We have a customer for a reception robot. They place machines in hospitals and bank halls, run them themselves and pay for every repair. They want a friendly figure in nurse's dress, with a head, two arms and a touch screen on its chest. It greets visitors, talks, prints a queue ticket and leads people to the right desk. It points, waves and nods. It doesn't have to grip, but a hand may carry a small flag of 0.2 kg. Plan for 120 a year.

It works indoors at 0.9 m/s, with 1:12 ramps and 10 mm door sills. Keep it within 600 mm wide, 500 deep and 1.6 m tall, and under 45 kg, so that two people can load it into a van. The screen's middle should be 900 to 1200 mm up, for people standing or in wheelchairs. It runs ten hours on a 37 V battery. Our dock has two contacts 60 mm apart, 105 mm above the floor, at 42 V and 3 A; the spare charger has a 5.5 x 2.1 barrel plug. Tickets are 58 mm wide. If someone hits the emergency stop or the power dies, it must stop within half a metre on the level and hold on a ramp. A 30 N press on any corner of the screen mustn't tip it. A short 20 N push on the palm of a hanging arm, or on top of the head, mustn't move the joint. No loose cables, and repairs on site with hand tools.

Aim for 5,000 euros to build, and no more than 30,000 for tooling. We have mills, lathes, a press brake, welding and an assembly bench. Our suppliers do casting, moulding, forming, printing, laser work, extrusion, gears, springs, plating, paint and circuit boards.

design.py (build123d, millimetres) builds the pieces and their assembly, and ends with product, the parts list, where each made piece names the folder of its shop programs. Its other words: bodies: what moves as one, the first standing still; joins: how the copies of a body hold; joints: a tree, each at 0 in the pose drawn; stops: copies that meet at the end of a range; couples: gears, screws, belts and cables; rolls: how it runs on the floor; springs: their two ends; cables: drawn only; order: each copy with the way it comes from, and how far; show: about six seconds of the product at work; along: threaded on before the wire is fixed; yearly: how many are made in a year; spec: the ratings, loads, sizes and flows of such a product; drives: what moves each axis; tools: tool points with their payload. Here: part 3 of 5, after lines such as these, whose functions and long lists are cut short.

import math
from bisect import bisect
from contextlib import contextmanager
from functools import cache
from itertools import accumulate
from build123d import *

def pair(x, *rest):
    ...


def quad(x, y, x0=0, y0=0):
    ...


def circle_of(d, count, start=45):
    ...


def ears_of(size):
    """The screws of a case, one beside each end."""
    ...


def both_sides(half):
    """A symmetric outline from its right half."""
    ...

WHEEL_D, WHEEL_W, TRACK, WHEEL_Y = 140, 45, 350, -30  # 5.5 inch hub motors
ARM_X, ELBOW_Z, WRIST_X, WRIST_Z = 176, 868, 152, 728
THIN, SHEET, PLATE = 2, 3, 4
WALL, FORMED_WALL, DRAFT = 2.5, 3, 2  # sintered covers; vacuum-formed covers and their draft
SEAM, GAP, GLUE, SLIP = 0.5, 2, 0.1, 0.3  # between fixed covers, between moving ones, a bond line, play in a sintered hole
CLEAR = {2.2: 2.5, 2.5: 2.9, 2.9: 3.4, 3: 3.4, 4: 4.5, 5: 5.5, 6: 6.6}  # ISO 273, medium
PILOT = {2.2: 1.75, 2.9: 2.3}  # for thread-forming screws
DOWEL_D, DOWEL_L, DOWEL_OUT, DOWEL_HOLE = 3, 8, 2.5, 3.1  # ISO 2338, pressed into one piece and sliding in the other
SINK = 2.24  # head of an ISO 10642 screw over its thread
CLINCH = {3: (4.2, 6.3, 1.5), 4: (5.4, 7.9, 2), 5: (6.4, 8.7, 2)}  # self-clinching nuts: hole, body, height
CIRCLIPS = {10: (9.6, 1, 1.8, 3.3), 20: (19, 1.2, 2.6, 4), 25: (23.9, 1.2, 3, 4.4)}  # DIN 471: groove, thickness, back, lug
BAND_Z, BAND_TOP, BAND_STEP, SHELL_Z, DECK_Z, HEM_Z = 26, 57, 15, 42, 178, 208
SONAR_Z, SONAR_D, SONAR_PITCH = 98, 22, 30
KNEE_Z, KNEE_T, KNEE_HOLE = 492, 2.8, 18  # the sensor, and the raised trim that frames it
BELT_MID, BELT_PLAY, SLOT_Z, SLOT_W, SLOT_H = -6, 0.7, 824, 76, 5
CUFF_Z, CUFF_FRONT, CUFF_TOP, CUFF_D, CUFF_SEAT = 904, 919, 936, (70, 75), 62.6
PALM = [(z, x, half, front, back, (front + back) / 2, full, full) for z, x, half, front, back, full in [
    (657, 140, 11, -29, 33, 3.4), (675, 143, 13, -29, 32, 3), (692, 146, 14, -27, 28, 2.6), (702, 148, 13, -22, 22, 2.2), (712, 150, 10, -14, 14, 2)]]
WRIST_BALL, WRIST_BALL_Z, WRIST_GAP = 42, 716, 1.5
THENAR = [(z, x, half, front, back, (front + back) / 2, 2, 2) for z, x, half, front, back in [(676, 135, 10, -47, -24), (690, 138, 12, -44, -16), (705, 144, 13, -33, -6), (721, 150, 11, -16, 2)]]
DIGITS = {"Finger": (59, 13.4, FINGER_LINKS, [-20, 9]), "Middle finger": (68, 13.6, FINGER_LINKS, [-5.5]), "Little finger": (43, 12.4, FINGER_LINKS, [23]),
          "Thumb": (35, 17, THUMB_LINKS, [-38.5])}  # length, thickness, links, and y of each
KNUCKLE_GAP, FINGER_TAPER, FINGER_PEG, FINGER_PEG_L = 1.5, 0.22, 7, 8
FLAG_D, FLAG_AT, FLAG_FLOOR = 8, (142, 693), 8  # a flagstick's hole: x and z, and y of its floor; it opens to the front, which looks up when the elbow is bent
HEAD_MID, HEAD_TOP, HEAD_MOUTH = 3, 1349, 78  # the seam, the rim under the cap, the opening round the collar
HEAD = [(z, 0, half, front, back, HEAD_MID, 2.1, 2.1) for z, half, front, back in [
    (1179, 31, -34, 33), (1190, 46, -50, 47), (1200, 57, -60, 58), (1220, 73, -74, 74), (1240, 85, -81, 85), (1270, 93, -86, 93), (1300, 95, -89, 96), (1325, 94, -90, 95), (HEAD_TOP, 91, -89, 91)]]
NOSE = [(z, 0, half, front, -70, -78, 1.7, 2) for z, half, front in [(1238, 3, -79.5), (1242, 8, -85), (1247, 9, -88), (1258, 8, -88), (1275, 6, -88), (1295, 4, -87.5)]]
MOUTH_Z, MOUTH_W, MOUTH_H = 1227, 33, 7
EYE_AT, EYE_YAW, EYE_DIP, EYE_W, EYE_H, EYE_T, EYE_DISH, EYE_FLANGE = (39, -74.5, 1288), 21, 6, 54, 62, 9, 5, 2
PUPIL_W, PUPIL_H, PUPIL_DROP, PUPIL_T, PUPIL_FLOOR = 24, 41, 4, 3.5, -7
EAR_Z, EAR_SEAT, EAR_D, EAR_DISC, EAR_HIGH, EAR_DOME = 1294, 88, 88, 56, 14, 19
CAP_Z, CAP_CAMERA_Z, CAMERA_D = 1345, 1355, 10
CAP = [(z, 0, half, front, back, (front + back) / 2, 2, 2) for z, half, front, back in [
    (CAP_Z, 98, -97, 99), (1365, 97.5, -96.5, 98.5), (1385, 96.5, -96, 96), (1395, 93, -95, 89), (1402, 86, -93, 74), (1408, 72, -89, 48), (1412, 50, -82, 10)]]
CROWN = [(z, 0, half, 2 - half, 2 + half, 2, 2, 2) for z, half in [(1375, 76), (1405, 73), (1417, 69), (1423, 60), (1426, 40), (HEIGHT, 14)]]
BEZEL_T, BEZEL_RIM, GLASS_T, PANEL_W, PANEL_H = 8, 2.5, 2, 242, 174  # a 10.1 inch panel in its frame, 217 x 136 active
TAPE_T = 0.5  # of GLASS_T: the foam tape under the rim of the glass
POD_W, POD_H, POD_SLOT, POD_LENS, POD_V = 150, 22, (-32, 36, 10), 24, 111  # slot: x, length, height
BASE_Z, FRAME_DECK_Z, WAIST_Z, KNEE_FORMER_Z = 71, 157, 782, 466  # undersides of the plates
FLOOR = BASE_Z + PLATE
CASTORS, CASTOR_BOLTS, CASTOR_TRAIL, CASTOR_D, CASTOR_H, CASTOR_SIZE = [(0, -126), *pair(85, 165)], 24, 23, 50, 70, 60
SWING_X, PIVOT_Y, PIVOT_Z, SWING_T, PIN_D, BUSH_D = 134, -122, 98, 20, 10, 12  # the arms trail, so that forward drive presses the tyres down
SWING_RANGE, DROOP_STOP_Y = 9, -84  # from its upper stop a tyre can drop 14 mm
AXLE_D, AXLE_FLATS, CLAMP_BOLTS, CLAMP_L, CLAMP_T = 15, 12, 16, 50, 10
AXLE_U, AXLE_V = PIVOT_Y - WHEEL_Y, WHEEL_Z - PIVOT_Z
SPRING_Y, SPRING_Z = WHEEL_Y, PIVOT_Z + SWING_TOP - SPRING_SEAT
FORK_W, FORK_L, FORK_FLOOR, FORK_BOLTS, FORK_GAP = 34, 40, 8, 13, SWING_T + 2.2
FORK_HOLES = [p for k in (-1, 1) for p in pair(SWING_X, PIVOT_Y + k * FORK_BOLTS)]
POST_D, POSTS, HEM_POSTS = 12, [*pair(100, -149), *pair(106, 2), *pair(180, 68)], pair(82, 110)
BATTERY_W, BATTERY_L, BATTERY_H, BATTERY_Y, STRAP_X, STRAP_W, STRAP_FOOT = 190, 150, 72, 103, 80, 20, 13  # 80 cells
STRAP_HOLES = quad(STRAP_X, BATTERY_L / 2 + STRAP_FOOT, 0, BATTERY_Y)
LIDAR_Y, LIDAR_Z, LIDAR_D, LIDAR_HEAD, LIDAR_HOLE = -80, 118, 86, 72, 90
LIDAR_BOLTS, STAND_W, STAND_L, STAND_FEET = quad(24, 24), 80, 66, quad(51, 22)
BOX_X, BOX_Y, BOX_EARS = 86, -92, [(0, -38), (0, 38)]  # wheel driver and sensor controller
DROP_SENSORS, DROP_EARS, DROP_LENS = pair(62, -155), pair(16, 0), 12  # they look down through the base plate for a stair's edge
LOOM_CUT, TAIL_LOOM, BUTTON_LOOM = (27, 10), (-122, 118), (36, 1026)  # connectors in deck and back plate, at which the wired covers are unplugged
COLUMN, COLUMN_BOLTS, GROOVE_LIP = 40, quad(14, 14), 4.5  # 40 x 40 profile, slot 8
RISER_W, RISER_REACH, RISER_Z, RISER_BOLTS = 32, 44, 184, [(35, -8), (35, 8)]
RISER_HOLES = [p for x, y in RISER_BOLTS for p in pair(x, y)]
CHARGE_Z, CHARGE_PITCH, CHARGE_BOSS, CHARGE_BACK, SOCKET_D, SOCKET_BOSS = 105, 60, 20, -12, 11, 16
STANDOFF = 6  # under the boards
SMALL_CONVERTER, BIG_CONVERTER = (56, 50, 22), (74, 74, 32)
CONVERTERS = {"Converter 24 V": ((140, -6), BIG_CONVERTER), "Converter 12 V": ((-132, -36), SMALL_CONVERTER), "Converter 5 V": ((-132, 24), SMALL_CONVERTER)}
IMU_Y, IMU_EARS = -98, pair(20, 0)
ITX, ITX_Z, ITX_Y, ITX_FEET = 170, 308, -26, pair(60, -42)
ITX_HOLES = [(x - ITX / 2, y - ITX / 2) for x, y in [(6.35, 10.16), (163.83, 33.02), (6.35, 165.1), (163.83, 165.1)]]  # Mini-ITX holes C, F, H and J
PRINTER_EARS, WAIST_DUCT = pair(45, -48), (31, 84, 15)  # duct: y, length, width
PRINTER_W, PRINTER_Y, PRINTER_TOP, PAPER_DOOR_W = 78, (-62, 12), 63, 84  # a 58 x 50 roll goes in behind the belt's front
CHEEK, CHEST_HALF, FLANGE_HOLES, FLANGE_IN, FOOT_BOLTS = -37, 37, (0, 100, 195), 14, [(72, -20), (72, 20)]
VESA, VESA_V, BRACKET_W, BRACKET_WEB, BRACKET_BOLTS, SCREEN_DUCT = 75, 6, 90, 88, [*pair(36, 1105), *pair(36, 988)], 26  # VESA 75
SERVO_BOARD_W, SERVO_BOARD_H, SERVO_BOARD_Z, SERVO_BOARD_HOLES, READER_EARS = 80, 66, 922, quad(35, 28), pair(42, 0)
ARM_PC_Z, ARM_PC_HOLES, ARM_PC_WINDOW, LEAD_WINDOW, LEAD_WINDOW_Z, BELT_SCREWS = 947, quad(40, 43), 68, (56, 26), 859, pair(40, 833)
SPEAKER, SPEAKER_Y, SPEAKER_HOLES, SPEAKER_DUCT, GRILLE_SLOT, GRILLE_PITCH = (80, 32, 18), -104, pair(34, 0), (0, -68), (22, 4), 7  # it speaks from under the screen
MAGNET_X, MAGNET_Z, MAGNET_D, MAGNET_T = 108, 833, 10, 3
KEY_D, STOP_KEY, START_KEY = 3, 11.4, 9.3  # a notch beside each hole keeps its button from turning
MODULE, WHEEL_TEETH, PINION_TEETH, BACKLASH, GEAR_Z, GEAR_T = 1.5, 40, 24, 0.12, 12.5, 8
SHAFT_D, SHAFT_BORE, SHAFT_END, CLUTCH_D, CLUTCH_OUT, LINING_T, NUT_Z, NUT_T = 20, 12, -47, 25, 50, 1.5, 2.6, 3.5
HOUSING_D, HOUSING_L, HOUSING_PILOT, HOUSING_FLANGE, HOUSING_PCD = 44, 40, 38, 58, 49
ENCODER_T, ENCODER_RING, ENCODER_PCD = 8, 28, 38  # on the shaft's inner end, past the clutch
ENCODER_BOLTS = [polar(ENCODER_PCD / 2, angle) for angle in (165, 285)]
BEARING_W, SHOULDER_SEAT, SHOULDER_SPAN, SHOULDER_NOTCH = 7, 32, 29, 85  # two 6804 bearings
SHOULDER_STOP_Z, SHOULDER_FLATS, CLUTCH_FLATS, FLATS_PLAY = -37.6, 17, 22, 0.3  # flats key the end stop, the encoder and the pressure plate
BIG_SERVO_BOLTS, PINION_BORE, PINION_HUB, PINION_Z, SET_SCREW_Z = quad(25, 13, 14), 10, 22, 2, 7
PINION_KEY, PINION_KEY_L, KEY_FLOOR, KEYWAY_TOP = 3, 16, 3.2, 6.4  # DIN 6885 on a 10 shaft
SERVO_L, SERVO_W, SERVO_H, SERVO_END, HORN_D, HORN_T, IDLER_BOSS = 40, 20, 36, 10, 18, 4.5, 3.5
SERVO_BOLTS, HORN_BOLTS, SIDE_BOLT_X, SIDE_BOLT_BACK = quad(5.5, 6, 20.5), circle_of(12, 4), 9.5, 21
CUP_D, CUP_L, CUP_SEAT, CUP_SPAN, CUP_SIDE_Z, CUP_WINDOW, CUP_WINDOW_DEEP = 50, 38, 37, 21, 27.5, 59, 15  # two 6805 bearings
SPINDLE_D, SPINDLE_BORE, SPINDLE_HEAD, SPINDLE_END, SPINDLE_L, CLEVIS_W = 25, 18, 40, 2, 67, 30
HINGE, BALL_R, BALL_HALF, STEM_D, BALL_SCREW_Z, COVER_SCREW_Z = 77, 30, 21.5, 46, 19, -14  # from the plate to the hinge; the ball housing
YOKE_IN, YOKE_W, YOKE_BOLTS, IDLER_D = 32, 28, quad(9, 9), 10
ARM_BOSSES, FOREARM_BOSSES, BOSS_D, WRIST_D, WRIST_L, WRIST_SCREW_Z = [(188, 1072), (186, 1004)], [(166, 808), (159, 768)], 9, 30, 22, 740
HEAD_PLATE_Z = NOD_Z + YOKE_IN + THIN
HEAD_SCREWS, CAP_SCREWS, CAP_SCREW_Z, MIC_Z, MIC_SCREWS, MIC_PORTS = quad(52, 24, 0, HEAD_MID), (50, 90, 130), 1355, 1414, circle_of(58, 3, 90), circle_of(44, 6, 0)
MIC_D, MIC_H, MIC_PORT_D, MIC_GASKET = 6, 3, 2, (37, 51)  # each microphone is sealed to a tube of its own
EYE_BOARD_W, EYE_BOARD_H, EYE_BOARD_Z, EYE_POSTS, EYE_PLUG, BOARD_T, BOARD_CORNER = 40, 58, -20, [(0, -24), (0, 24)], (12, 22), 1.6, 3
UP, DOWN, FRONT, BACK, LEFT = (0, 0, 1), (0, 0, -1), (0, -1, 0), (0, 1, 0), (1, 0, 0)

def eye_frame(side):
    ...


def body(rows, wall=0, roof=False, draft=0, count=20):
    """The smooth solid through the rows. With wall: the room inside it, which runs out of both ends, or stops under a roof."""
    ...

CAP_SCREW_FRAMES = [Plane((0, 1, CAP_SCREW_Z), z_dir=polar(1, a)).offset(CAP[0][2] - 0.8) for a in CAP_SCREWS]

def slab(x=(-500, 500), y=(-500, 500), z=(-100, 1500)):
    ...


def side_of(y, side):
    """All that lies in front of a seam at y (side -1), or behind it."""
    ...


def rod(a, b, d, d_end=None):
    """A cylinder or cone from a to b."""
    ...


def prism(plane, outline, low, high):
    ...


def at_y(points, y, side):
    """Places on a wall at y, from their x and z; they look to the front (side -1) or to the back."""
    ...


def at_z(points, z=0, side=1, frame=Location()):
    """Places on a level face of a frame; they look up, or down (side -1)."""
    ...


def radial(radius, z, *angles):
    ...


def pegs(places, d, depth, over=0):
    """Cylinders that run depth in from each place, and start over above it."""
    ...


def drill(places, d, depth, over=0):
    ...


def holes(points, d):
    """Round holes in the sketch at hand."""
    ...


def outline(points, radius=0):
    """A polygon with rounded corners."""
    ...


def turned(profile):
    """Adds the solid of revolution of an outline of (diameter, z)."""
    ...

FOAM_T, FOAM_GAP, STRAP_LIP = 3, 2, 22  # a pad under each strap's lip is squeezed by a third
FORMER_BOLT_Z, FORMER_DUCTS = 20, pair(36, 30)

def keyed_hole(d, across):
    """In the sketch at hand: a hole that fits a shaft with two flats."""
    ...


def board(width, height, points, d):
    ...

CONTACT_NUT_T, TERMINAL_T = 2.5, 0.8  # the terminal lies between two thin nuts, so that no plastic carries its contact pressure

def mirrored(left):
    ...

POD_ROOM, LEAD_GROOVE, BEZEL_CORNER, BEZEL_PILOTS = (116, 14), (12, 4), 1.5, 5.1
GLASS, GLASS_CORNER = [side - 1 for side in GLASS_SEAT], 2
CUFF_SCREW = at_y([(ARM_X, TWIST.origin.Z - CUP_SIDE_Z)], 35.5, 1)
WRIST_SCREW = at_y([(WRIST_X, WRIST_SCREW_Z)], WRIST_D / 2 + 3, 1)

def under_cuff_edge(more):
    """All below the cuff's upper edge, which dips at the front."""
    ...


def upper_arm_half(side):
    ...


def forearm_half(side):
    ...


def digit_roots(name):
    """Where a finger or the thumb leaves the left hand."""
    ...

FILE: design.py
@cache
def left_hand():
    with BuildPart() as hand:
        add([body(PALM, count=10), body(THENAR, count=6)])
        add(Solid.make_sphere(WRIST_BALL / 2, Plane((WRIST_X, 0, WRIST_BALL_Z))) & slab(z=(0, WRIST_Z - WRIST_GAP)))
        add(rod((WRIST_X, 0, WRIST_Z - 4), (WRIST_X, 0, WRIST_Z + WRIST_L - 1), WRIST_D))
        drill([place for name in DIGITS for place in digit_roots(name)], FINGER_PEG + 2 * GLUE, 0, FINGER_PEG_L)
        drill(WRIST_SCREW, PILOT[2.9], 15)
        drill(at_y([FLAG_AT], FLAG_FLOOR, -1), FLAG_D + SLIP, 0, 60)
    return hand.part


def make_left_arm_front():
    return upper_arm_half(-1)


def make_left_arm_back():
    return upper_arm_half(1)


def make_right_arm_front():
    return mirrored(upper_arm_half(-1))


def make_right_arm_back():
    return mirrored(upper_arm_half(1))


def make_left_forearm_front():
    return forearm_half(-1)


def make_left_forearm_back():
    return forearm_half(1)


def make_right_forearm_front():
    return mirrored(forearm_half(-1))


def make_right_forearm_back():
    return mirrored(forearm_half(1))


def make_left_hand():
    return left_hand()


def make_right_hand():
    return mirrored(left_hand())


def make_cuff():
    """About the twist axis. It goes on over the elbow's ball and clasps the arm's halves."""
    bore, lip, to_axis = CUFF_SEAT + 0.3, 2 * BALL_R + 1.2, Pos(-ARM_X, 0, 0)
    with BuildPart() as cuff:
        turned([(lip, CUFF_Z), (CUFF_D[0], CUFF_Z), (CUFF_D[1], CUFF_TOP + 2), (bore, CUFF_TOP + 2), (bore, CUFF_Z + 6.5), (lip, CUFF_Z + 6.5)])
        fillet(cuff.edges().group_by(Axis.Z)[0].sort_by(SortBy.RADIUS)[-1], 3.5)
        add(under_cuff_edge(0).moved(to_axis), mode=Mode.INTERSECT)
        drill([to_axis * CUFF_SCREW[0]], CLEAR[3], 8)
        drill([to_axis * CUFF_SCREW[0]], 6.5, 0, 4)
    return cuff.part


# ---------------------------------------------------------------- head, in the product's frame
def egg(grow=0):
    """The outline of an eye."""
    wide, high = EYE_W / 2 + grow, EYE_H / 2 + grow
    return Face(Wire([Edge.make_spline([(wide * c * (1 - 0.1 * s), high * s) for c, s in circle_of(2, 12, -90)], periodic=True)]))


def egg_prism(frame, grow, low, high):
    return Solid.extrude(egg(grow).moved(Pos(Z=low)), (0, 0, high - low)).moved(frame.location)


EARS = [Plane((side * EAR_SEAT, HEAD_MID, EAR_Z), x_dir=UP, z_dir=(side, 0, 0)).location for side in (-1, 1)]
EAR_WALL = 4


def head_half(side):
    screws = [(x, y) for x, y in HEAD_SCREWS if (y - HEAD_MID) * side > 0]
    lugs = [slab((x - math.copysign(7, x), 2 * x), (y - 6, y + 6), (HEAD_PLATE_Z - 12, HEAD_PLATE_Z)) for x, y in screws]
    eyes = [eye_frame(k) for k in (-1, 1)] if side < 0 else []
    with BuildPart() as half:
        add(body(HEAD))
        add(pegs(EARS, EAR_D + 3, EAR_WALL + 4))
        if side < 0:
            add(body(NOSE, count=10))
        add(body(HEAD, WALL) - (lugs + pegs(EARS, EAR_D + 3, EAR_WALL, 20) + [egg_prism(frame, WALL, -EYE_T, 20) for frame in eyes]), mode=Mode.SUBTRACT)
        add(side_of(HEAD_MID, side), mode=Mode.INTERSECT)
        drill(EARS, EAR_D + 0.4, 0, 20)
        drill(EARS, EAR_DISC + 0.4, EAR_WALL + 1)
        drill(at_z([(0, 0)], HEAD[0][0] - 1, -1), HEAD_MOUTH, 20)
        drill(at_z(screws, HEAD_PLATE_Z), PILOT[2.9], 8)
        if side < 0:
            add([egg_prism(frame, SLIP / 2, -EYE_T - 1, 25) for frame in eyes], mode=Mode.SUBTRACT)
            with BuildSketch(Plane.XZ.offset(60)):
                with BuildLine():
                    for dip in (MOUTH_H * 0.25, MOUTH_H):
                        ThreePointArc((-MOUTH_W / 2, MOUTH_Z), (0, MOUTH_Z - dip), (MOUTH_W / 2, MOUTH_Z))
                make_face()
            extrude(amount=30, mode=Mode.SUBTRACT)
        else:
            for angle in CAP_SCREWS:
                lug = slab((CAP[0][2] - 16, CAP[0][2]), (-5, 5), (CAP_Z + SEAM, CAP_SCREW_Z + 5)).moved(Pos(0, 1) * Rot(Z=angle))
                add(lug & body(CAP, WALL + GLUE, roof=True))
            drill([frame.location for frame in CAP_SCREW_FRAMES], PILOT[2.9], 11)
    return half.part


def make_face_shell():
    return head_half(-1)


def make_rear_head():
    return head_half(1)


def make_eye():
    """A dished diffuser, lit from behind; z = 0 is its rim."""
    back, reach = -EYE_T - EYE_FLANGE, EYE_H / 2 + 1
    radius = (reach ** 2 + EYE_DISH ** 2) / (2 * EYE_DISH)
    with BuildPart() as eye:
        add([egg_prism(Plane.XY, 0, -EYE_T, 0), egg_prism(Plane.XY, 2, back, -EYE_T)])
        add(Solid.make_sphere(radius, Plane((0, 0, radius - EYE_DISH), x_dir=UP, z_dir=LEFT)), mode=Mode.SUBTRACT)
        with BuildSketch(Plane.XY.offset(PUPIL_FLOOR)):
            with Locations((0, -PUPIL_DROP)):
                Ellipse(PUPIL_W / 2 + GLUE, PUPIL_H / 2 + GLUE)
        extrude(amount=10, mode=Mode.SUBTRACT)
        add(pegs(at_z(EYE_POSTS, EYE_BOARD_Z, -1), 5.5, back - EYE_BOARD_Z))
        drill(at_z(EYE_POSTS, EYE_BOARD_Z, -1), PILOT[2.2], 6)
    return eye.part


def make_pupil():
    with BuildPart() as pupil:
        with BuildSketch():
            Ellipse(PUPIL_W / 2, PUPIL_H / 2)
        extrude(amount=PUPIL_T + 1)
        chamfer(pupil.edges().sort_by(Axis.Z)[-1], 0.8)
    return pupil.part


def make_ear_disc():
    """Its flange lies behind the wall, caught between the head's halves."""
    r, flange_z = EAR_DISC / 2, -EAR_WALL - GLUE
    with BuildPart() as disc:
        with BuildSketch(Plane.XZ):
            with BuildLine():
                Polyline((r, EAR_HIGH - 1), (r, flange_z), (r + 4, flange_z), (r + 4, flange_z - 2), (r - WALL, flange_z - 2), (r - WALL, EAR_HIGH - WALL))
                TangentArc((0, EAR_DOME - WALL), (r - WALL, EAR_HIGH - WALL), tangent=(1, 0))
                Line((0, EAR_DOME - WALL), (0, EAR_DOME))
                TangentArc((0, EAR_DOME), (r, EAR_HIGH - 1), tangent=(1, 0))
            make_face()
        revolve()
    return disc.part


def make_ear_ring():
    r, out = (EAR_DISC + SLIP) / 2, EAR_D / 2
    with BuildPart() as ring:
        with BuildSketch(Plane.XZ):
            with BuildLine():
                Polyline((out, 4), (out, 0), (r, 0), (r, EAR_HIGH - 1))
                ThreePointArc((r, EAR_HIGH - 1), (out - 6, EAR_HIGH - 3), (out, 4))
            make_face()
        revolve()
    return ring.part


CAP_CAMERA = at_y([(0, CAP_CAMERA_Z)], CAP[0][3], -1)


def make_cap():
    mic_posts = at_z([(x, y + 2) for x, y in MIC_SCREWS], MIC_Z, -1)
    tubes = at_z([(x, y + 2) for x, y in MIC_PORTS], MIC_Z + MIC_H + FOAM_GAP, -1)
    rests = [slab((80, 110), (-1.5, 1.5), (HEAD_TOP, HEAD_TOP + 12)).moved(Rot(Z=angle)) for angle in (-40, -140)]
    with BuildPart() as cap:
        add([body(CAP), body(CROWN)])
        add(body(CAP, WALL, roof=True) + body(CROWN, WALL, roof=True) - (pegs(mic_posts + tubes, MIC_D, 20) + rests + [slab((-8, 8), (-110, -86), (HEAD_TOP, CAP_CAMERA_Z + 8))]), mode=Mode.SUBTRACT)
        drill(CAP_CAMERA, CAMERA_D + SLIP, 20, 2)
        drill(mic_posts, PILOT[2.2], 6)
        drill(tubes, MIC_PORT_D, 20)
        drill([frame.location for frame in CAP_SCREW_FRAMES], CLEAR[2.9], 4)
        drill([frame.location for frame in CAP_SCREW_FRAMES], 6.5, 0, 3)
    return cap.part


def make_microphone_gasket():
    with BuildPart() as gasket:
        with BuildSketch():
            Circle(MIC_GASKET[1] / 2)
            holes([(0, 0)], MIC_GASKET[0])
            holes(MIC_PORTS, MIC_PORT_D + 1)
        extrude(amount=FOAM_T)
    return gasket.part


# ---------------------------------------------------------------- standard parts
HEADS = {"ISO4762": {2.5: (4.5, 2.5), 3: (5.5, 3), 4: (7, 4), 6: (10, 6)}, "ISO7380": {3: (5.7, 1.65), 4: (7.6, 2.2), 5: (9.5, 2.75), 6: (10.5, 3.3)}, "TAPPING": {2.2: (4.2, 1.83), 2.9: (5.5, 2.41)}}
SCREW_KINDS = {"Cap": "ISO4762", "Button": "ISO7380", "Countersunk": "ISO10642", "Set": "ISO4026", "Tapping": "TAPPING"}
BEARINGS = {"6804": (SHAFT_D, 23.8, SHOULDER_SEAT, BEARING_W), "6805": (SPINDLE_D, 28.8, CUP_SEAT, BEARING_W), "F623": (3, 5.2, IDLER_D, 4)}  # bore, inner ring, outside, width


def hexagon(flats, low, high):
    return prism(Plane.XY, circle_of(flats / math.cos(math.pi / 6), 6, 0), low, high)


def ring(bore, outside, low, high):
    return [(bore, low), (outside, low), (outside, high), (bore, high)]


def make_screw(kind, m, length):
    tip = [(0, -length), (0.2 * m, -length), (m, 0.8 * m - length)] if kind == "Tapping" else [(0, -length), (0.78 * m, -length), (m, 0.12 * m - length)]
    d, high = HEADS.get(SCREW_KINDS[kind], {}).get(m, (m, 0))
    head = {"Cap": [(m, 0), (d, 0), (d, 0.9 * high), (0.9 * d, high)], "Button": [(m, 0), (d, 0), (d, 0.15 * high), (0.9 * d, 0.4 * high), (0.55 * d, high)],
            "Tapping": [(m, 0), (d, 0), (d, 0.58 * high), (0.65 * d, high)], "Countersunk": [(m, (m - SINK * m) / 2), (SINK * m, 0)], "Set": [(m, 0)]}[kind]
    with BuildPart() as screw:
        turned(tip + head + [(0, high)])
        recess = [slab((-a * m, a * m), (-b * m, b * m), (high / 2, high)) for a, b in ((0.5, 0.12), (0.12, 0.5))] if kind == "Tapping" else hexagon((0.8 if kind == "Cap" else 0.5 if kind == "Set" else 0.64) * m, high - m / 2, high)
        add(recess, mode=Mode.SUBTRACT)
    return screw.part

def make_nut(m, flats, high):
    with BuildPart() as nut:
        turned([(m, 0), (flats, 0), (1.2 * flats, 0.06 * flats), (1.2 * flats, high - 0.06 * flats), (flats, high), (m, high)] if high > 0.12 * flats else ring(m, 1.12 * flats, 0, high))
        add(hexagon(flats, 0, high), mode=Mode.INTERSECT)
    return nut.part


def make_dowel():
    with BuildPart() as dowel:
        turned([(0, 0), (DOWEL_D - 0.6, 0), (DOWEL_D, 0.3), (DOWEL_D, DOWEL_L - 0.3), (DOWEL_D - 0.6, DOWEL_L), (0, DOWEL_L)])
    return dowel.part


def make_clinch_nut(m):
    hole, d, high = CLINCH[m]
    with BuildPart() as nut:
        turned([(m, -0.9), (hole, -0.9), (hole, 0), (d, 0), (d, high), (m, high)])
    return nut.part


def make_slot_nut():
    with BuildPart() as nut:
        add(prism(Plane.YZ, both_sides([(4.35, -6.4), (6.75, -4), (6.75, 0), (3.9, 0), (3.9, 1.2)]), -8, 14))
        with Locations((11.65, 0, -5.95)):  # a sprung ball holds it at its height in the groove
            Sphere(1.75)
        drill(at_z([(0, 0)], 1.2), 6, 8)
    return nut.part


def make_board_standoff():
    with BuildPart() as standoff:
        add([hexagon(5.5, 0, STANDOFF), rod((0, 0, 0), (0, 0, -6), 3)])
        drill(at_z([(0, 0)], STANDOFF), 3, STANDOFF - 1)
    return standoff.part


def make_inner_ring(size):
    bore, inner, _, wide = BEARINGS[size]
    with BuildPart() as race:
        turned(ring(bore, inner, 0, wide))
    return race.part


def make_outer_ring(size):
    _, inner, outside, wide = BEARINGS[size]
    land, gap = outside - 0.3 * (outside - inner) - 1, inner + 0.1
    with BuildPart() as race:
        turned([(gap, 0.3), (land, 0.3), (land, 0), (outside, 0), (outside, wide), (land, wide), (land, wide - 0.3), (gap, wide - 0.3)])
        if size[0] == "F":
            turned(ring(land, outside + 1.5, wide - 1, wide))
    return race.part


def make_circlip(shaft):
    groove, thick, back, lug = CIRCLIPS[shaft]
    with BuildPart() as clip:
        with BuildSketch():
            with Locations((0, 0.2 * back)):
                Circle(groove / 2 + 0.8 * back)
            with Locations((0, -groove / 2)):
                Rectangle(2.8 * lug, 2 * lug)
            Circle(groove / 2 + lug, mode=Mode.INTERSECT)
            Circle(groove / 2, mode=Mode.SUBTRACT)
            Rectangle(0.9 * lug, groove, align=(Align.CENTER, Align.MAX), mode=Mode.SUBTRACT)
            holes(pair(0.92 * lug, -math.sqrt((groove + lug) ** 2 / 4 - (0.92 * lug) ** 2)), 0.4 * lug)
        extrude(amount=thick)
    return clip.part


def make_pivot_bush():
    with BuildPart() as bush:
        turned([(PIN_D, -6), (BUSH_D - 0.9, -6), (BUSH_D, -5.2), (BUSH_D, 0), (18, 0), (18, 1), (PIN_D, 1)])
    return bush.part


DISC_SPRING_H, DISC_SPRING_T = 2.9, 2  # as the nut holds it; 3.4 high when free, it presses with 2600 N
KEY_SEAT = Plane((KEY_FLOOR, 0, PINION_Z + 0.8 + PINION_KEY_L / 2), x_dir=UP, z_dir=LEFT)


def make_pinion_key():
    with BuildPart() as key:
        with BuildSketch():
            SlotOverall(PINION_KEY_L, PINION_KEY)
        extrude(amount=PINION_KEY)
    return key.part


def make_disc_spring():
    with BuildPart() as spring:
        turned([(25.4, 0), (28, 0), (CLUTCH_OUT, DISC_SPRING_H - DISC_SPRING_T), (CLUTCH_OUT, DISC_SPRING_H), (CLUTCH_OUT - 2.6, DISC_SPRING_H), (25.4, DISC_SPRING_T)])
    return spring.part


def make_droop_stop():
    with BuildPart() as foot:
        turned([(0, -5), (10.1, -5), (12, 0), (0, 0)])
    return foot.part


def make_magnet():
    with BuildPart() as magnet:
        turned(ring(0, MAGNET_D, 0, MAGNET_T))
    return magnet.part


def make_grommet(hole, bore):
    with BuildPart() as grommet:
        turned([(bore, -3), (hole - 1, -3), (hole + 1.5, 0), (hole, 0), (hole, SHEET), (hole + 4, SHEET), (hole + 4, SHEET + 2), (bore, SHEET + 2)])
    return grommet.part


LOOM_BODY, LOOM_PLUG_H = 12, 14


def make_loom_socket():
    """Its flange lies on z = 0, and its body latches in the sheet below."""
    wide, deep = (side / 2 - 0.1 for side in LOOM_CUT)
    with BuildPart() as socket:
        add([slab((-wide, wide), (-deep, deep), (-LOOM_BODY, 0)), slab((-wide - 2, wide + 2), (-deep, deep), (0, 2))])
        add(prism(Plane.XZ, both_sides([(wide + 0.7, -SHEET), (wide, -SHEET - 5)]), -2, 2))
        add(slab((1 - wide, wide - 1), (1 - deep, deep - 1), (-6, 2)), mode=Mode.SUBTRACT)
    return socket.part


def make_loom_plug():
    wide, deep = (side / 2 - 0.1 for side in LOOM_CUT)
    with BuildPart() as plug:
        add([slab((-wide, wide), (-deep, deep), (2, LOOM_PLUG_H)), slab((1.1 - wide, wide - 1.1), (1.1 - deep, deep - 1.1), (-6, 2)), slab((-2, 2), (deep, deep + 2.5), (2, LOOM_PLUG_H - 2))])
    return plug.part


def make_ring_terminal():
    with BuildPart() as terminal:
        turned(ring(5.3, 10, 0, TERMINAL_T))
        add([slab((-2, 2), (4, 14), (0, TERMINAL_T)), rod((0, 11, 2.4), (0, 20, 2.4), 4.8)])
    return terminal.part


# ---------------------------------------------------------------- wheels
CASTOR_PLATE, CASTOR_CROWN, CASTOR_HUB, CASTOR_AXLE_Z = 2, -10, 25, CASTOR_D / 2 - CASTOR_H
CASTOR_AXLE = Plane((-CASTOR_TRAIL, 0, CASTOR_AXLE_Z), x_dir=LEFT, z_dir=BACK)


def make_castor_plate():
    with BuildPart() as plate:
        with BuildSketch():
            RectangleRounded(CASTOR_SIZE, CASTOR_SIZE, 5)
            holes(quad(CASTOR_BOLTS, CASTOR_BOLTS), 6.2)
        extrude(amount=-CASTOR_PLATE)
        turned([(0, -CASTOR_PLATE), (29, -CASTOR_PLATE), (37, -5.9), (8, -5.9), (8, -12.1), (11.6, -12.1), (7, -14), (0, -14)])  # upper race and king pin
    return plate.part


def make_castor_fork():
    with BuildPart() as fork:
        with BuildSketch(Plane.XZ):
            with Locations((-CASTOR_TRAIL, CASTOR_AXLE_Z)):
                Circle(7.8)
            with Locations((0, CASTOR_CROWN - 4)):
                Rectangle(40, 8)
            make_hull()
        extrude(amount=CASTOR_HUB / 2 + 2, both=True)
        add(slab(y=(-CASTOR_HUB / 2, CASTOR_HUB / 2), z=(-100, CASTOR_CROWN - 2)), mode=Mode.SUBTRACT)
        add(rod((0, 0, CASTOR_CROWN), (0, 0, CASTOR_CROWN + 4), 40, 37))
        drill(at_z([(0, 0)]), 8.2, 13)
        add([shape.moved(CASTOR_AXLE.location) for shape in (rod((0, 0, -18), (0, 0, 18), 6), hexagon(9.6, 14.5, 18.4), hexagon(9.6, -18.4, -14.5))])
    return fork.part


def make_castor_wheel():
    half = [(6.2, 12.3), (15, 12.3), (15, 4), (33, 4), (33, 10), (CASTOR_D - 6, 10), (CASTOR_D - 1.6, 8.6), (CASTOR_D, 6)]
    with BuildPart() as wheel:
        add(Solid.revolve(Face(Wire.make_polygon([CASTOR_AXLE.from_local_coords((d / 2, 0, z)) for d, z in half + [(d, -z) for d, z in half[::-1]]])), 360, Axis(CASTOR_AXLE.origin, BACK)))
    return wheel.part


RIM_D, STATOR_D, STATOR_W, AXLE_END = 112, 96, 26, SWING_X - SWING_T / 2 - 2 - TRACK / 2
BRAKE_D, BRAKE_FACE, BRAKE_END = 72, WHEEL_W / 2 + 0.5, WHEEL_W / 2 + 15.5


def make_hub_stator():
    with BuildPart() as stator:
        turned([(0, AXLE_END), (AXLE_D, AXLE_END), (AXLE_D, -STATOR_W / 2), (STATOR_D, -STATOR_W / 2), (STATOR_D, STATOR_W / 2), (AXLE_D, STATOR_W / 2), (AXLE_D, BRAKE_END), (0, BRAKE_END)])
        add([slab(y=(side * AXLE_FLATS / 2, side * AXLE_D), z=(AXLE_END, AXLE_END + SWING_T + 3)) for side in (-1, 1)], mode=Mode.SUBTRACT)
        drill(at_z([(0, 0)], AXLE_END, -1), 7, 8)  # its cable leaves here
    return stator.part


def make_hub_rotor():
    side, room, bore = WHEEL_W / 2, STATOR_W / 2 + 0.1, AXLE_D + 0.1
    with BuildPart() as rotor:
        turned([(bore, -side), (40, -side), (50, 3 - side), (RIM_D, 3 - side), (RIM_D, side - 3), (60, side - 3), (44, side), (bore, side), (bore, room), (STATOR_D + 1, room), (STATOR_D + 1, -room),
                (bore, -room)])
        add(pegs(at_z(circle_of(RIM_D - 10, 6), side - 1), 6, 2))
    return rotor.part


def make_hub_brake():
    """Keyed on the axle's outer end. Springs press its lining on the rotor's cover until its coil is fed; its lead runs through the axle."""
    with BuildPart() as brake:
        turned([(AXLE_D, BRAKE_FACE), (BRAKE_D, BRAKE_FACE), (BRAKE_D, BRAKE_END - 2), (BRAKE_D - 4, BRAKE_END), (AXLE_D, BRAKE_END)])
    return brake.part


def make_tyre():
    with BuildPart() as tyre:
        turned(ring(RIM_D, WHEEL_D, -WHEEL_W / 2, WHEEL_W / 2))
        fillet(tyre.edges().filter_by(GeomType.CIRCLE).sort_by(SortBy.RADIUS)[2:], 10)
    return tyre.part


# ---------------------------------------------------------------- electric units; z = 0 is the face that they stand on
BOX, EAR_T, DROP_CASE = (50, 64, 30), 3, (20, 18, 12)
LIDAR_H, LIDAR_BASE_H = HEM_Z - 4 - LIDAR_Z, DECK_Z - 1 - LIDAR_Z
SONAR_BARREL, SONAR_BACK, KNEE_BACK, DISPLAY_BACK, DRIVER_BACK, POD_BACK = -9, -17, -22, -5.2, -11, -6
BIG_SERVO, BIG_SERVO_END = (62, 34, 47), 17
SOCKET_DEEP = 4
MOUTHS = {"XT60": (16, 8.4), "XT30": (10.4, 5.4), "VH": (8.2, 8.6), "motor": (20, 10), "CAN": (11, 4), "RJ45": (11.9, 8.4), "USB": (12.5, 5), "HDMI": (14, 4.6), "signal": (8, 4.4),
          "2-way": (5.8, 4.4)}


def typed(places, *kinds):
    """Each socket with its kind; the last kind holds for the rest."""
    return [(place, kinds[min(k, len(kinds) - 1)]) for k, place in enumerate(places)]


ARM_PC_PITCH, ARM_PC_JACKS, DISPLAY_PITCH = 20, -5, 8
SOCKETS = {  # keyed sockets, sunk into each unit
    "Battery": typed(at_y([(-52, 46)], BATTERY_L / 2, 1), "XT60"),
    "Lidar": typed(radial(LIDAR_D / 2, 12, 40, 140), "RJ45", "2-way"),
    "Wheel driver": typed(at_z([(-12, 22), (12, -4), (12, 22), (-12, -4)], BOX[2]), "XT60", "CAN", "motor"),
    "Sensor controller": typed(at_z([(x, y) for y in (25, 15, 5, -5, -15, -25) for x in (-12, 12)], BOX[2]), "USB", "signal"),
    "Sonar": typed(at_z([(0, 0)], SONAR_BACK, -1), "signal"),
    "Knee sensor": typed(at_z([(0, 0)], KNEE_BACK, -1), "signal"),
    "Drop sensor": typed(at_z([(0, 0)], DROP_CASE[2]), "signal"),
    "Converter 24 V": typed(at_z([(-26, 14), (-26, -10)], BIG_CONVERTER[2]), "XT30", "XT60"),
    "Converter 12 V": typed(at_z([(-18, -17), (-18, -5), (-18, 7), (-18, 18)], SMALL_CONVERTER[2]), "XT30", "VH"),
    "Converter 5 V": typed(at_z([(-18, -12), (-18, 0)], SMALL_CONVERTER[2]), "XT30", "signal"),
    "Attitude sensor": typed(at_z([(0, 0)], 12), "USB"),
    "Navigation computer": typed([Plane((side * ITX / 2, y, 8), x_dir=BACK, z_dir=(side, 0, 0)).location for side in (-1, 1) for y in (-36, -18, 0)], "USB", "VH", "RJ45", "RJ45", "CAN", "USB"),
    "Printer": typed([Plane((x, PRINTER_Y[1], PRINTER_TOP - 12), x_dir=LEFT, z_dir=BACK).location for x, in pair(12)], "signal", "USB"),
    "Card reader": typed(at_y([(0, 6)], -17, -1), "USB"),
    "Interaction computer": typed(at_z([(x * ARM_PC_PITCH, y * ARM_PC_PITCH) for y in (-1, 0, 1) for x in (-1, 0, 1)] + pair(ARM_PC_PITCH / 2, ARM_PC_PITCH / 2), ARM_PC_JACKS, -1),
                                  "RJ45", "USB", "VH", "USB", "2-way", "CAN", "2-way", "HDMI", "signal", "USB", "VH"),
    "Display": typed(at_z([(0, VESA_V + k * DISPLAY_PITCH) for k in (0, 1, -1)], DRIVER_BACK, -1) + at_y([(0, (DISPLAY_BACK + DRIVER_BACK) / 2)], 40, 1), "HDMI", "2-way", "signal"),
    "Microphone array": typed(at_z([(0, 12), (0, -12), (-12, 0), (12, 0), (0, 0)], -6, -1), "signal", "signal", "2-way"),
    "Shoulder servo": typed(radial(BIG_SERVO[0] - BIG_SERVO_END, -36, 0) + at_z([(0, 0)], -BIG_SERVO[2], -1), "signal"),
    "Encoder stator": typed(at_z([(0, ENCODER_PCD / 2 - 1)], -ENCODER_T, -1, Rot(Z=-45)), "signal"),
    "Bus servo": typed(at_z([(12, 0), (22, 0)], -SERVO_H, -1) + [Plane((SERVO_L - SERVO_END, 0, -SERVO_H / 2), x_dir=BACK, z_dir=LEFT).location], "signal")}


def sockets(unit):
    for place, kind in SOCKETS[unit]:
        wide, high = (side / 2 for side in MOUTHS[kind])
        add((slab((-wide, wide), (-high, high), (-SOCKET_DEEP, 1)) + slab((-1, 1), (0, high + 0.5), (-SOCKET_DEEP, 1))).moved(place), mode=Mode.SUBTRACT)


def case(size, ears, screw, thick=EAR_T):
    """Adds a rounded case with a flange to each of its screws."""
    add(Solid.extrude(outline(both_sides([(size[0] / 2, -size[1] / 2), (size[0] / 2, size[1] / 2)]), 3), (0, 0, size[2])))
    x, y = (abs(v) + 6 for v in ears[0])
    add(Solid.extrude(outline(both_sides([(x, -y), (x, y)]), 4), (0, 0, thick)))
    drill(at_z(ears, thick), CLEAR[screw], thick)


def make_battery():
    with BuildPart() as battery:
        Box(BATTERY_W, BATTERY_L, BATTERY_H, align=(Align.CENTER, Align.CENTER, Align.MIN))
        fillet(battery.edges(), 5)
        sockets("Battery")
    return battery.part


def make_lidar():
    with BuildPart() as lidar:
        turned([(0, 0), (LIDAR_D, 0), (LIDAR_D, LIDAR_BASE_H - 2), (LIDAR_D - 4, LIDAR_BASE_H), (LIDAR_HEAD, LIDAR_BASE_H), (LIDAR_HEAD, LIDAR_H - 2), (LIDAR_HEAD - 4, LIDAR_H), (0, LIDAR_H)])
        drill(at_z(LIDAR_BOLTS, 0, -1), 4, 8)
        sockets("Lidar")
    return lidar.part


def make_controller(unit):
    with BuildPart() as controller:
        case(BOX, BOX_EARS, 4, THIN)
        sockets(unit)
    return controller.part


def make_sonar():
    with BuildPart() as sonar:
        add(slab((-26, 26), (-13, 13), (SONAR_BACK, SONAR_BARREL)))
        add(pegs(at_z(pair(SONAR_PITCH / 2, 0)), SONAR_D - GLUE, -SONAR_BARREL, 0.3))
        drill(at_z(pair(SONAR_PITCH / 2, 0), 0.3), SONAR_D - 5, 0.8)
        sockets("Sonar")
    return sonar.part


def make_knee_sensor():
    with BuildPart() as sensor:
        turned([(0, KNEE_BACK), (KNEE_HOLE - GLUE, KNEE_BACK), (KNEE_HOLE - GLUE, 0.1), (24, 0.1), (24, 1.5), (21, 3), (14, 3), (14, 2.4), (0, 2.4)])
        sockets("Knee sensor")
    return sensor.part


def make_drop_sensor():
    with BuildPart() as sensor:
        case(DROP_CASE, DROP_EARS, 3)
        add(pegs(at_z([(0, 0)]), DROP_LENS, PLATE - 1))
        sockets("Drop sensor")
    return sensor.part


SOCKET_L = 17


def make_charge_socket():
    with BuildPart() as socket:
        turned([(0, -SOCKET_L), (SOCKET_D, -SOCKET_L), (SOCKET_D, 0), (13.5, 0), (13.5, 2), (6.3, 2), (6.3, -8), (2.1, -8), (2.1, 1), (0, 1)])  # for a 5.5 x 2.1 barrel plug
        add([slab((x - 0.2, x + 0.2), (-1.1, 1.1), (-SOCKET_L - 4, -SOCKET_L)) for x, in pair(1.2)])
    return socket.part


def make_converter(unit):
    size = CONVERTERS[unit][1]
    with BuildPart() as converter:
        case(size, ears_of(size), 3)
        add([slab((x, x + 3), z=(size[2] - 6, 50)) for x in range(-8, size[0] // 2 - 4, 6)], mode=Mode.SUBTRACT)
        sockets(unit)
    return converter.part


def make_attitude_sensor():
    with BuildPart() as sensor:
        case((30, 24, 12), IMU_EARS, 3)
        sockets("Attitude sensor")
    return sensor.part


def make_navigation_computer():
    with BuildPart() as computer:
        add(board(ITX, ITX, ITX_HOLES, 4))
        add([slab((-45, 45), (-30, 40), (BOARD_T, 28)), slab((-36, 36), (-68, -42), (BOARD_T, 8)), slab((-40, 40), (52, 74), (BOARD_T, 5))])  # heat sink, memory, disk
        add([slab((x, x + 5), (-30, 40), (8, 28)) for x in range(-42, 42, 8)], mode=Mode.SUBTRACT)
        add([slab((side * (ITX / 2 - 20), side * ITX / 2), (-46, 10), (BOARD_T, 15)) for side in (-1, 1)])
        sockets("Navigation computer")
    return computer.part


def make_printer():
    (front, back), slot = PRINTER_Y, SLOT_Z - WAIST_Z - PLATE
    with BuildPart() as printer:
        add(slab((-PRINTER_W / 2, PRINTER_W / 2), PRINTER_Y, (4, PRINTER_TOP)))
        fillet(printer.edges().filter_by(Axis.X).group_by(Axis.Z)[-1].sort_by(Axis.Y)[0], 8)
        add([slab((-PRINTER_W / 2, PRINTER_W / 2), (front + 6, front + 22), (0, 4)), slab((-6, 6), (back - 10, back), (0, 4)), slab(*((v - 5, -v + 5) if k == 0 else (v - 6, v + 6) for k, v in enumerate(PRINTER_EARS[0])), (0, EAR_T))])
        add(slab((-30, 30), (front, front + 8), (slot - 1, slot + 1)), mode=Mode.SUBTRACT)  # for paper 58 wide
        drill(at_z(PRINTER_EARS, EAR_T), CLEAR[3], EAR_T)
        sockets("Printer")
    return printer.part


def make_card_reader():
    with BuildPart() as reader:
        case((72, 34, 12), READER_EARS, 3)
        sockets("Card reader")
    return reader.part


def make_interaction_computer():
    with BuildPart() as computer:
        add(board(90, 96, ARM_PC_HOLES, 3.2))
        add([slab((-24, 24), (-20, 36), (BOARD_T, 10)), slab((-30, 30), (-28, 28), (ARM_PC_JACKS, 0))])
        add([slab((x, x + 3), (-20, 36), (4, 10)) for x in range(-22, 22, 6)], mode=Mode.SUBTRACT)
        sockets("Interaction computer")
    return computer.part


def make_speaker():
    with BuildPart() as speaker:
        with BuildSketch():
            RectangleRounded(*SPEAKER[:2], 4)
        extrude(amount=SPEAKER[2])
        with BuildSketch():
            SlotOverall(54, 26)
        extrude(amount=3, mode=Mode.SUBTRACT)  # the cone
        drill(at_z(SPEAKER_HOLES, 0, -1), 3, 6)
    return speaker.part


def make_display():
    with BuildPart() as display:
        with BuildSketch():
            RectangleRounded(*GLASS, GLASS_CORNER)
        extrude(amount=TAPE_T - GLASS_T)
        add([slab((-PANEL_W / 2, PANEL_W / 2), (-PANEL_H / 2, PANEL_H / 2), (DISPLAY_BACK, TAPE_T - GLASS_T)), slab((-55, 55), (-30, 40), (DRIVER_BACK, DISPLAY_BACK))])
        sockets("Display")
    return display.part


def make_face_camera():
    with BuildPart() as camera:
        add(slab(*((0.5 - v / 2, v / 2 - 0.5) for v in POD_ROOM), (POD_BACK, -GLASS_T)))
        with BuildSketch(Plane.XY.offset(-GLASS_T)):
            with Locations((POD_SLOT[0], 0)):
                SlotOverall(POD_SLOT[1] - 0.4, POD_SLOT[2] - 0.4)
            with Locations((POD_LENS, 0)):
                Circle(CAMERA_D / 2 - 0.2)
        extrude(amount=GLASS_T - 0.3)
    return camera.part


CAMERA_L = 14


def make_cap_camera():
    with BuildPart() as camera:
        turned([(0, -CAMERA_L), (CAMERA_D, -CAMERA_L), (CAMERA_D, 0.3), (6, 0.3), (5, -0.3), (0, -0.3)])
    return camera.part


def make_microphone_array():
    with BuildPart() as array:
        turned([(0, -6), (36, -6), (36, -BOARD_T), (70, -BOARD_T), (70, 0), (0, 0)])
        add(pegs(at_z(MIC_PORTS, MIC_H), MIC_D, MIC_H))
        drill(at_z(MIC_SCREWS), CLEAR[2.2], BOARD_T)
        sockets("Microphone array")
    return array.part


STOP_D, STOP_TRAVEL, STOP_DEEP, START_D, START_TRAVEL, START_DEEP = 22, 5, 47, 19, 2.5, 37


def make_stop_body():
    with BuildPart() as stop:
        turned([(0, -13), (STOP_D, -13), (STOP_D, 0), (29.5, 0), (29.5, 10), (27.5, 11), (18.3, 11), (18.3, 5), (0, 5)])
        add(pegs(at_z([(STOP_KEY, 0)]), KEY_D - 0.1, 2.5))
    return stop.part


def make_stop_head():
    with BuildPart() as head:
        turned([(0, 10.2), (18, 10.2), (18, 20), (40, 20), (40, 39), (0, 39)])
        fillet(head.edges().filter_by(GeomType.CIRCLE).sort_by(Axis.Z)[-1], 9.5)
    return head.part


def make_stop_contacts():
    with BuildPart() as contacts:
        add([slab((-14.7, 14.7), (-14.7, 14.7), (-19, -13)), *(slab((x - 4.85, x + 4.85), (-19, 19), (-STOP_DEEP, -19)) for x, in pair(5))])
        drill(at_z(quad(5, 14), -STOP_DEEP, -1), 6.5, 2)
    return contacts.part


def make_start_body():
    with BuildPart() as start:
        turned([(0, -30), (START_D - 2, -30), (START_D - 2, -16), (START_D, -16), (START_D, 0), (22, 0), (22, 1.2), (20.4, 2), (14.7, 2), (14.7, -3.1), (0, -3.1)])
        add(pegs(at_z([(START_KEY, 0)]), KEY_D - 0.1, 2.5))
        add([slab((x - 0.25, x + 0.25), (-1.4, 1.4), (-START_DEEP, -30)) for x in (-4.75, 0, 4.75)])
    return start.part


def make_start_button():
    with BuildPart() as button:
        turned(ring(0, 14.5, -0.5, 2.3))
    return button.part


# ---------------------------------------------------------------- servos; z = 0 is the face of the case, x runs along it
def make_shoulder_servo():
    long, wide, high = BIG_SERVO
    with BuildPart() as servo:
        add(slab((-BIG_SERVO_END, long - BIG_SERVO_END), (-wide / 2, wide / 2), (-high, 0)))
        chamfer(servo.edges().filter_by(Axis.Z), 1.5)
        drill(at_z(BIG_SERVO_BOLTS), 3, 7)
        drill(at_z([(0, 0)]), 12.1, 8)
        sockets("Shoulder servo")
    return servo.part


def make_shoulder_servo_shaft():
    end = SHEET + GEAR_Z + GEAR_T - 1
    with BuildPart() as shaft:
        turned([(0, -7.9), (12, -7.9), (12, SHEET + PINION_Z), (PINION_BORE - 0.03, SHEET + PINION_Z), (PINION_BORE - 0.03, end - 0.5), (PINION_BORE - 1, end), (0, end)])
        with BuildSketch(Plane(Pos(Z=SHEET) * KEY_SEAT.location)):
            SlotOverall(PINION_KEY_L + 0.2, PINION_KEY)
        extrude(amount=PINION_KEY, mode=Mode.SUBTRACT)
    return shaft.part


def make_encoder_stator():
    with BuildPart() as stator:
        turned(ring(ENCODER_RING + 0.2, HOUSING_D, -ENCODER_T, 0))
        drill(at_z(ENCODER_BOLTS), CLEAR[3], ENCODER_T)
        sockets("Encoder stator")
    return stator.part


def make_encoder_rotor():
    with BuildPart() as rotor:
        with BuildSketch(Plane.XY.offset(-1)):
            Circle(ENCODER_RING / 2)
            keyed_hole(SHAFT_D - 0.25, SHOULDER_FLATS - 0.25)
        extrude(amount=2 - ENCODER_T)
    return rotor.part


SERVO_SIDE_BOLTS = [place for side in (-1, 1) for place in at_y([(SIDE_BOLT_BACK, x - SERVO_H / 2) for x, in pair(SIDE_BOLT_X)], side * SERVO_W / 2, side)]


def make_bus_servo():
    with BuildPart() as servo:
        add(slab((-SERVO_END, SERVO_L - SERVO_END), (-SERVO_W / 2, SERVO_W / 2), (-SERVO_H, 0)))
        chamfer(servo.edges().filter_by(Axis.Z), 1)
        turned([(0, -SERVO_H), (8, -SERVO_H), (8, 0.5 - SERVO_H - IDLER_BOSS), (5, 0.5 - SERVO_H - IDLER_BOSS), (5, -SERVO_H - IDLER_BOSS), (0, -SERVO_H - IDLER_BOSS)])
        drill(at_z(SERVO_BOLTS) + SERVO_SIDE_BOLTS + at_z([(0, 0)], -SERVO_H - IDLER_BOSS, -1), 3, 6.5)
        drill(at_z([(0, 0)]), 6.1, 5)
        drill(at_z([(0, 0)], -2.95), 9.1, 2.05)  # the room of its output gear
        sockets("Bus servo")
    return servo.part


def make_servo_horn():
    with BuildPart() as horn:
        turned([(0, -4.9), (9, -4.9), (9, -3), (6, -3), (6, 0.3), (HORN_D, 0.3), (HORN_D, HORN_T), (0, HORN_T)])
        drill(at_z(HORN_BOLTS, HORN_T), 2.5, HORN_T)
    return horn.part


# ---------------------------------------------------------------- build sheet: where each copy stands, what it moves with, and how it gets there
# The clutch nuts, the set screws and all screws of the drives and the suspension are set with thread locker, which the joins don't list
HERE = Location()
PLACES, BODIES, JOINS, JOINTS, ORDER, DRIVES, COUPLES = {}, {"base": []}, [], [], [], [], []
BENCH = [(HERE, "base", ORDER)]


@contextmanager
def within(frame=HERE, link=None, group=None):
    """What follows stands in that frame, moves with that link, and is built aside as that group."""
    outer, carrier, steps = BENCH[-1]
    BENCH.append((outer * (frame.location if isinstance(frame, Plane) else frame), link or carrier, [] if group else steps))
    yield
    built = BENCH.pop()[2]
    if group:
        ORDER.append({"group": group, "steps": built})


def rounded(vector):
    return [round(v, 4) + 0 for v in vector]


def point(at, frame=None):
    return rounded(((frame or BENCH[-1][0]) * Pos(*at)).position)


def heading(way, frame=None):
    return rounded(Vector(point(way, frame)) - Vector(point((0, 0, 0), frame)))


def enter(name, place, link=None):
    PLACES.setdefault(name, []).append(BENCH[-1][0] * (place.location if isinstance(place, Plane) else place))
    copy = f"{name}-{len(PLACES[name])}"
    BODIES.setdefault(link or BENCH[-1][1], []).append(copy)
    return copy


def bring(names, way, travel):
    """A step of the order; way is where they come from."""
    BENCH[-1][2].append({"put": [names] if isinstance(names, str) else names, "from": heading(way), "travel": travel})


def put(name, places=HERE, way=UP, travel=45, link=None, join=None):
    """Enters copies, which come from their own way. join: the copy that holds them, and how."""
    names, steps = [], {}
    for place in places if isinstance(places, list) else [places]:
        place = place.location if isinstance(place, Plane) else place
        names.append(enter(name, place, link))
        steps.setdefault(tuple(heading(way, place)), []).append(names[-1])
    for own_way, together in steps.items():
        bring(together, own_way, travel)
    JOINS.extend([copy, *join] for copy in names if join)
    return names[-1]


def unit(parts, place=HERE, way=UP, travel=45):
    """The parts of one bought unit, each with its link."""
    names = [enter(name, place, link) for name, link in parts.items()]
    bring(names, heading(way, place.location if isinstance(place, Plane) else place), travel)
    return names


def joint(name, on, moves, axis, limits=None, at=(0, 0, 0), kind="hinge", **more):
    JOINTS.append({"name": name, "type": kind, "on": on, "moves": moves, "at": point(at), "axis": heading(axis), **({"range": limits} if limits else {}), **more})


def drive(name, by, rated, peak, speed, **more):
    DRIVES.append({"joint": name, "by": by, "rated": rated, "peak": peak, "speed": speed, **more})


def clinch(m, places, sheet):
    put(f"Clinch nut M{m}", places, travel=8, join=(sheet, "press"))


def dowels(places, seat):
    """They stand out of that copy's face."""
    put("Dowel", [place * Pos(Z=DOWEL_OUT - DOWEL_L) for place in places], travel=12, join=(seat, "press"))


def board_on_standoffs(name, points):
    put("Board standoff", at_z(points), travel=12)
    put(name, Pos(Z=STANDOFF))
    put("Button screw M3x6", at_z(points, STANDOFF + BOARD_T), travel=12)


TAIL_CONNECTOR, BUTTON_CONNECTOR = at_z([TAIL_LOOM], FRAME_DECK_Z, -1)[0], at_y([BUTTON_LOOM], CHEST_HALF + SHEET, 1)[0]


def chassis():
    plate = put("Base plate", Pos(Z=BASE_Z))
    for k, (x, y) in enumerate(CASTORS, 1):
        if y > 0:
            put("Castor shim", Pos(x, y, CASTOR_H), DOWN)
        with within(Pos(x, y, CASTOR_H if y > 0 else BASE_Z) * Rot(Z=90 if y < 0 else -90)):
            unit({"Castor plate": None, "Castor fork": f"castor {k}", "Castor wheel": f"castor wheel {k}"}, way=DOWN)
            put("Button screw M5x6", at_z(quad(CASTOR_BOLTS, CASTOR_BOLTS), -CASTOR_PLATE, -1))
            joint(f"castor {k}", "base", f"castor {k}", UP)
            joint(f"castor wheel {k}", f"castor {k}", f"castor wheel {k}", BACK, at=CASTOR_AXLE.origin)
    put("Pivot fork", at_z(pair(SWING_X, PIVOT_Y), FLOOR))
    put("Cap screw M6x12", at_z(FORK_HOLES, BASE_Z, -1))
    put("Droop stop", at_z(pair(SWING_X, DROOP_STOP_Y)[::-1], FLOOR, -1), DOWN, join=(plate, "glue"))
    for side, k in (("left", 1), ("right", -1)):
        with within(Plane((k * SWING_X, PIVOT_Y, PIVOT_Z), x_dir=FRONT, z_dir=(-1, 0, 0))):
            with within(link=f"{side} swing", group=f"{side} wheel"):
                arm = put("Swing arm")
                put("Pivot bush", at_z([(0, 0)], SWING_T / 2) + at_z([(0, 0)], -SWING_T / 2, -1), join=(arm, "press"))
                hub = Pos(AXLE_U, AXLE_V, k * (SWING_X - TRACK / 2)) * Rot(Y=90 + 90 * k)
                motor = unit({"Hub stator": None, "Hub rotor": f"{side} wheel", "Tyre": f"{side} wheel", "Hub brake": None}, hub, FRONT)
                put("Axle cap", at_y([(AXLE_U, 0)], AXLE_V - AXLE_FLATS / 2 - CLAMP_T, 1), DOWN)
                put("Cap screw M6x25", at_y([(AXLE_U + x, 0) for x, in pair(CLAMP_BOLTS)], AXLE_V - AXLE_FLATS / 2 - CLAMP_T, -1))
            bring(f"@{side} wheel", BACK, 100)
            put("Pivot pin", way=(0, 0, -k))
            put("Circlip 10", at_z([(0, 0)], FORK_W / 2 + 0.05) + at_z([(0, 0)], -FORK_W / 2 - 0.05, -1), travel=10)
            joint(f"{side} swing", "base", f"{side} swing", UP, [0, SWING_RANGE])
            joint(f"{side} wheel", f"{side} swing", f"{side} wheel", DOWN, at=hub.position)
            drive(f"{side} wheel", motor[:2], 3, 8, 816, brake=True)
    put("Battery tray", Pos(0, BATTERY_Y, FLOOR))
    battery_straps(-1)
    with within(Pos(0, LIDAR_Y), group="lidar"):
        put("Lidar stand", Pos(Z=FLOOR))
        put("Lidar", Pos(Z=LIDAR_Z))
        put("Button screw M4x8", at_z(LIDAR_BOLTS, LIDAR_Z - THIN, -1))
    bring("@lidar", UP, 60)
    put("Button screw M4x6", at_z(STAND_FEET, FLOOR + THIN, 1, Pos(0, LIDAR_Y)))
    for name, place in zip(("Sensor controller", "Wheel driver"), at_z(pair(BOX_X, BOX_Y), FLOOR)):
        put(name, place)
        put("Button screw M4x6", at_z(BOX_EARS, THIN, 1, place))
    for place in at_z(DROP_SENSORS, FLOOR):
        put("Drop sensor", place)
        put("Button screw M3x6", at_z(DROP_EARS, EAR_T, 1, place))
    put("Column", Pos(Z=FLOOR))
    put("Button screw M6x16", at_z(COLUMN_BOLTS, BASE_Z, -1))
    put("Slot nut", radial(COLUMN / 2 - GROOVE_LIP, RISER_Z, 0, 180) + radial(COLUMN / 2 - GROOVE_LIP, KNEE_FORMER_Z + FORMER_BOLT_Z, 90), LEFT, 630)
    put("Deck post", at_z(POSTS, FLOOR))
    put("Cap screw M6x12", at_z(POSTS, BASE_Z, -1))
    put("Wheel spring", at_z(pair(SWING_X, SPRING_Y)[::-1], SPRING_Z))
    deck_top = FRAME_DECK_Z + SHEET
    with within(group="deck"):
        put("Loom socket", TAIL_CONNECTOR, travel=20, join=(put("Deck plate", Pos(Z=FRAME_DECK_Z)), "snap"))
        put("Spring guide", at_z(pair(SWING_X, SPRING_Y)[::-1], FRAME_DECK_Z), DOWN)
        put("Button screw M5x16", at_z(pair(SWING_X, SPRING_Y), deck_top))
        for angle in (0, 180):
            with within(Pos(Z=deck_top) * Rot(Z=angle)):
                clinch(5, at_z(RISER_BOLTS, SHEET) + at_z(RISER_BOLTS, HEM_Z - deck_top - SHEET, -1), put("Riser"))
        put("Button screw M5x8", at_z(RISER_HOLES, FRAME_DECK_Z, -1))
        put("Hem post", at_z(HEM_POSTS, deck_top))
        put("Button screw M6x12", at_z(HEM_POSTS, FRAME_DECK_Z, -1))
    bring("@deck", UP, 700)
    put("Cap screw M6x12", at_z(POSTS, deck_top) + radial(COLUMN / 2 + SHEET, RISER_Z, 0, 180))


def battery_straps(side):
    """The pair at the battery's front (side -1) or back."""
    for x, in pair(STRAP_X):
        with within(Pos(x, BATTERY_Y, FLOOR + THIN) * Rot(Z=90 * side), group=f"strap at {x}, {side}"):
            strap = put("Battery strap")
            put("Strap pad", Pos((BATTERY_L - STRAP_LIP) / 2 - 3, 0, BATTERY_H + FOAM_GAP - FOAM_T), DOWN, 20, join=(strap, "glue"))
        bring(f"@strap at {x}, {side}", *((UP, 90) if side < 0 else (BACK, 90)))
    put("Button screw M4x8", at_z([(x, y) for x, y in STRAP_HOLES if (y - BATTERY_Y) * side > 0], FLOOR + 2 * THIN))


def battery():
    put("Battery", Pos(0, BATTERY_Y, FLOOR + THIN), BACK, 220)
    battery_straps(1)
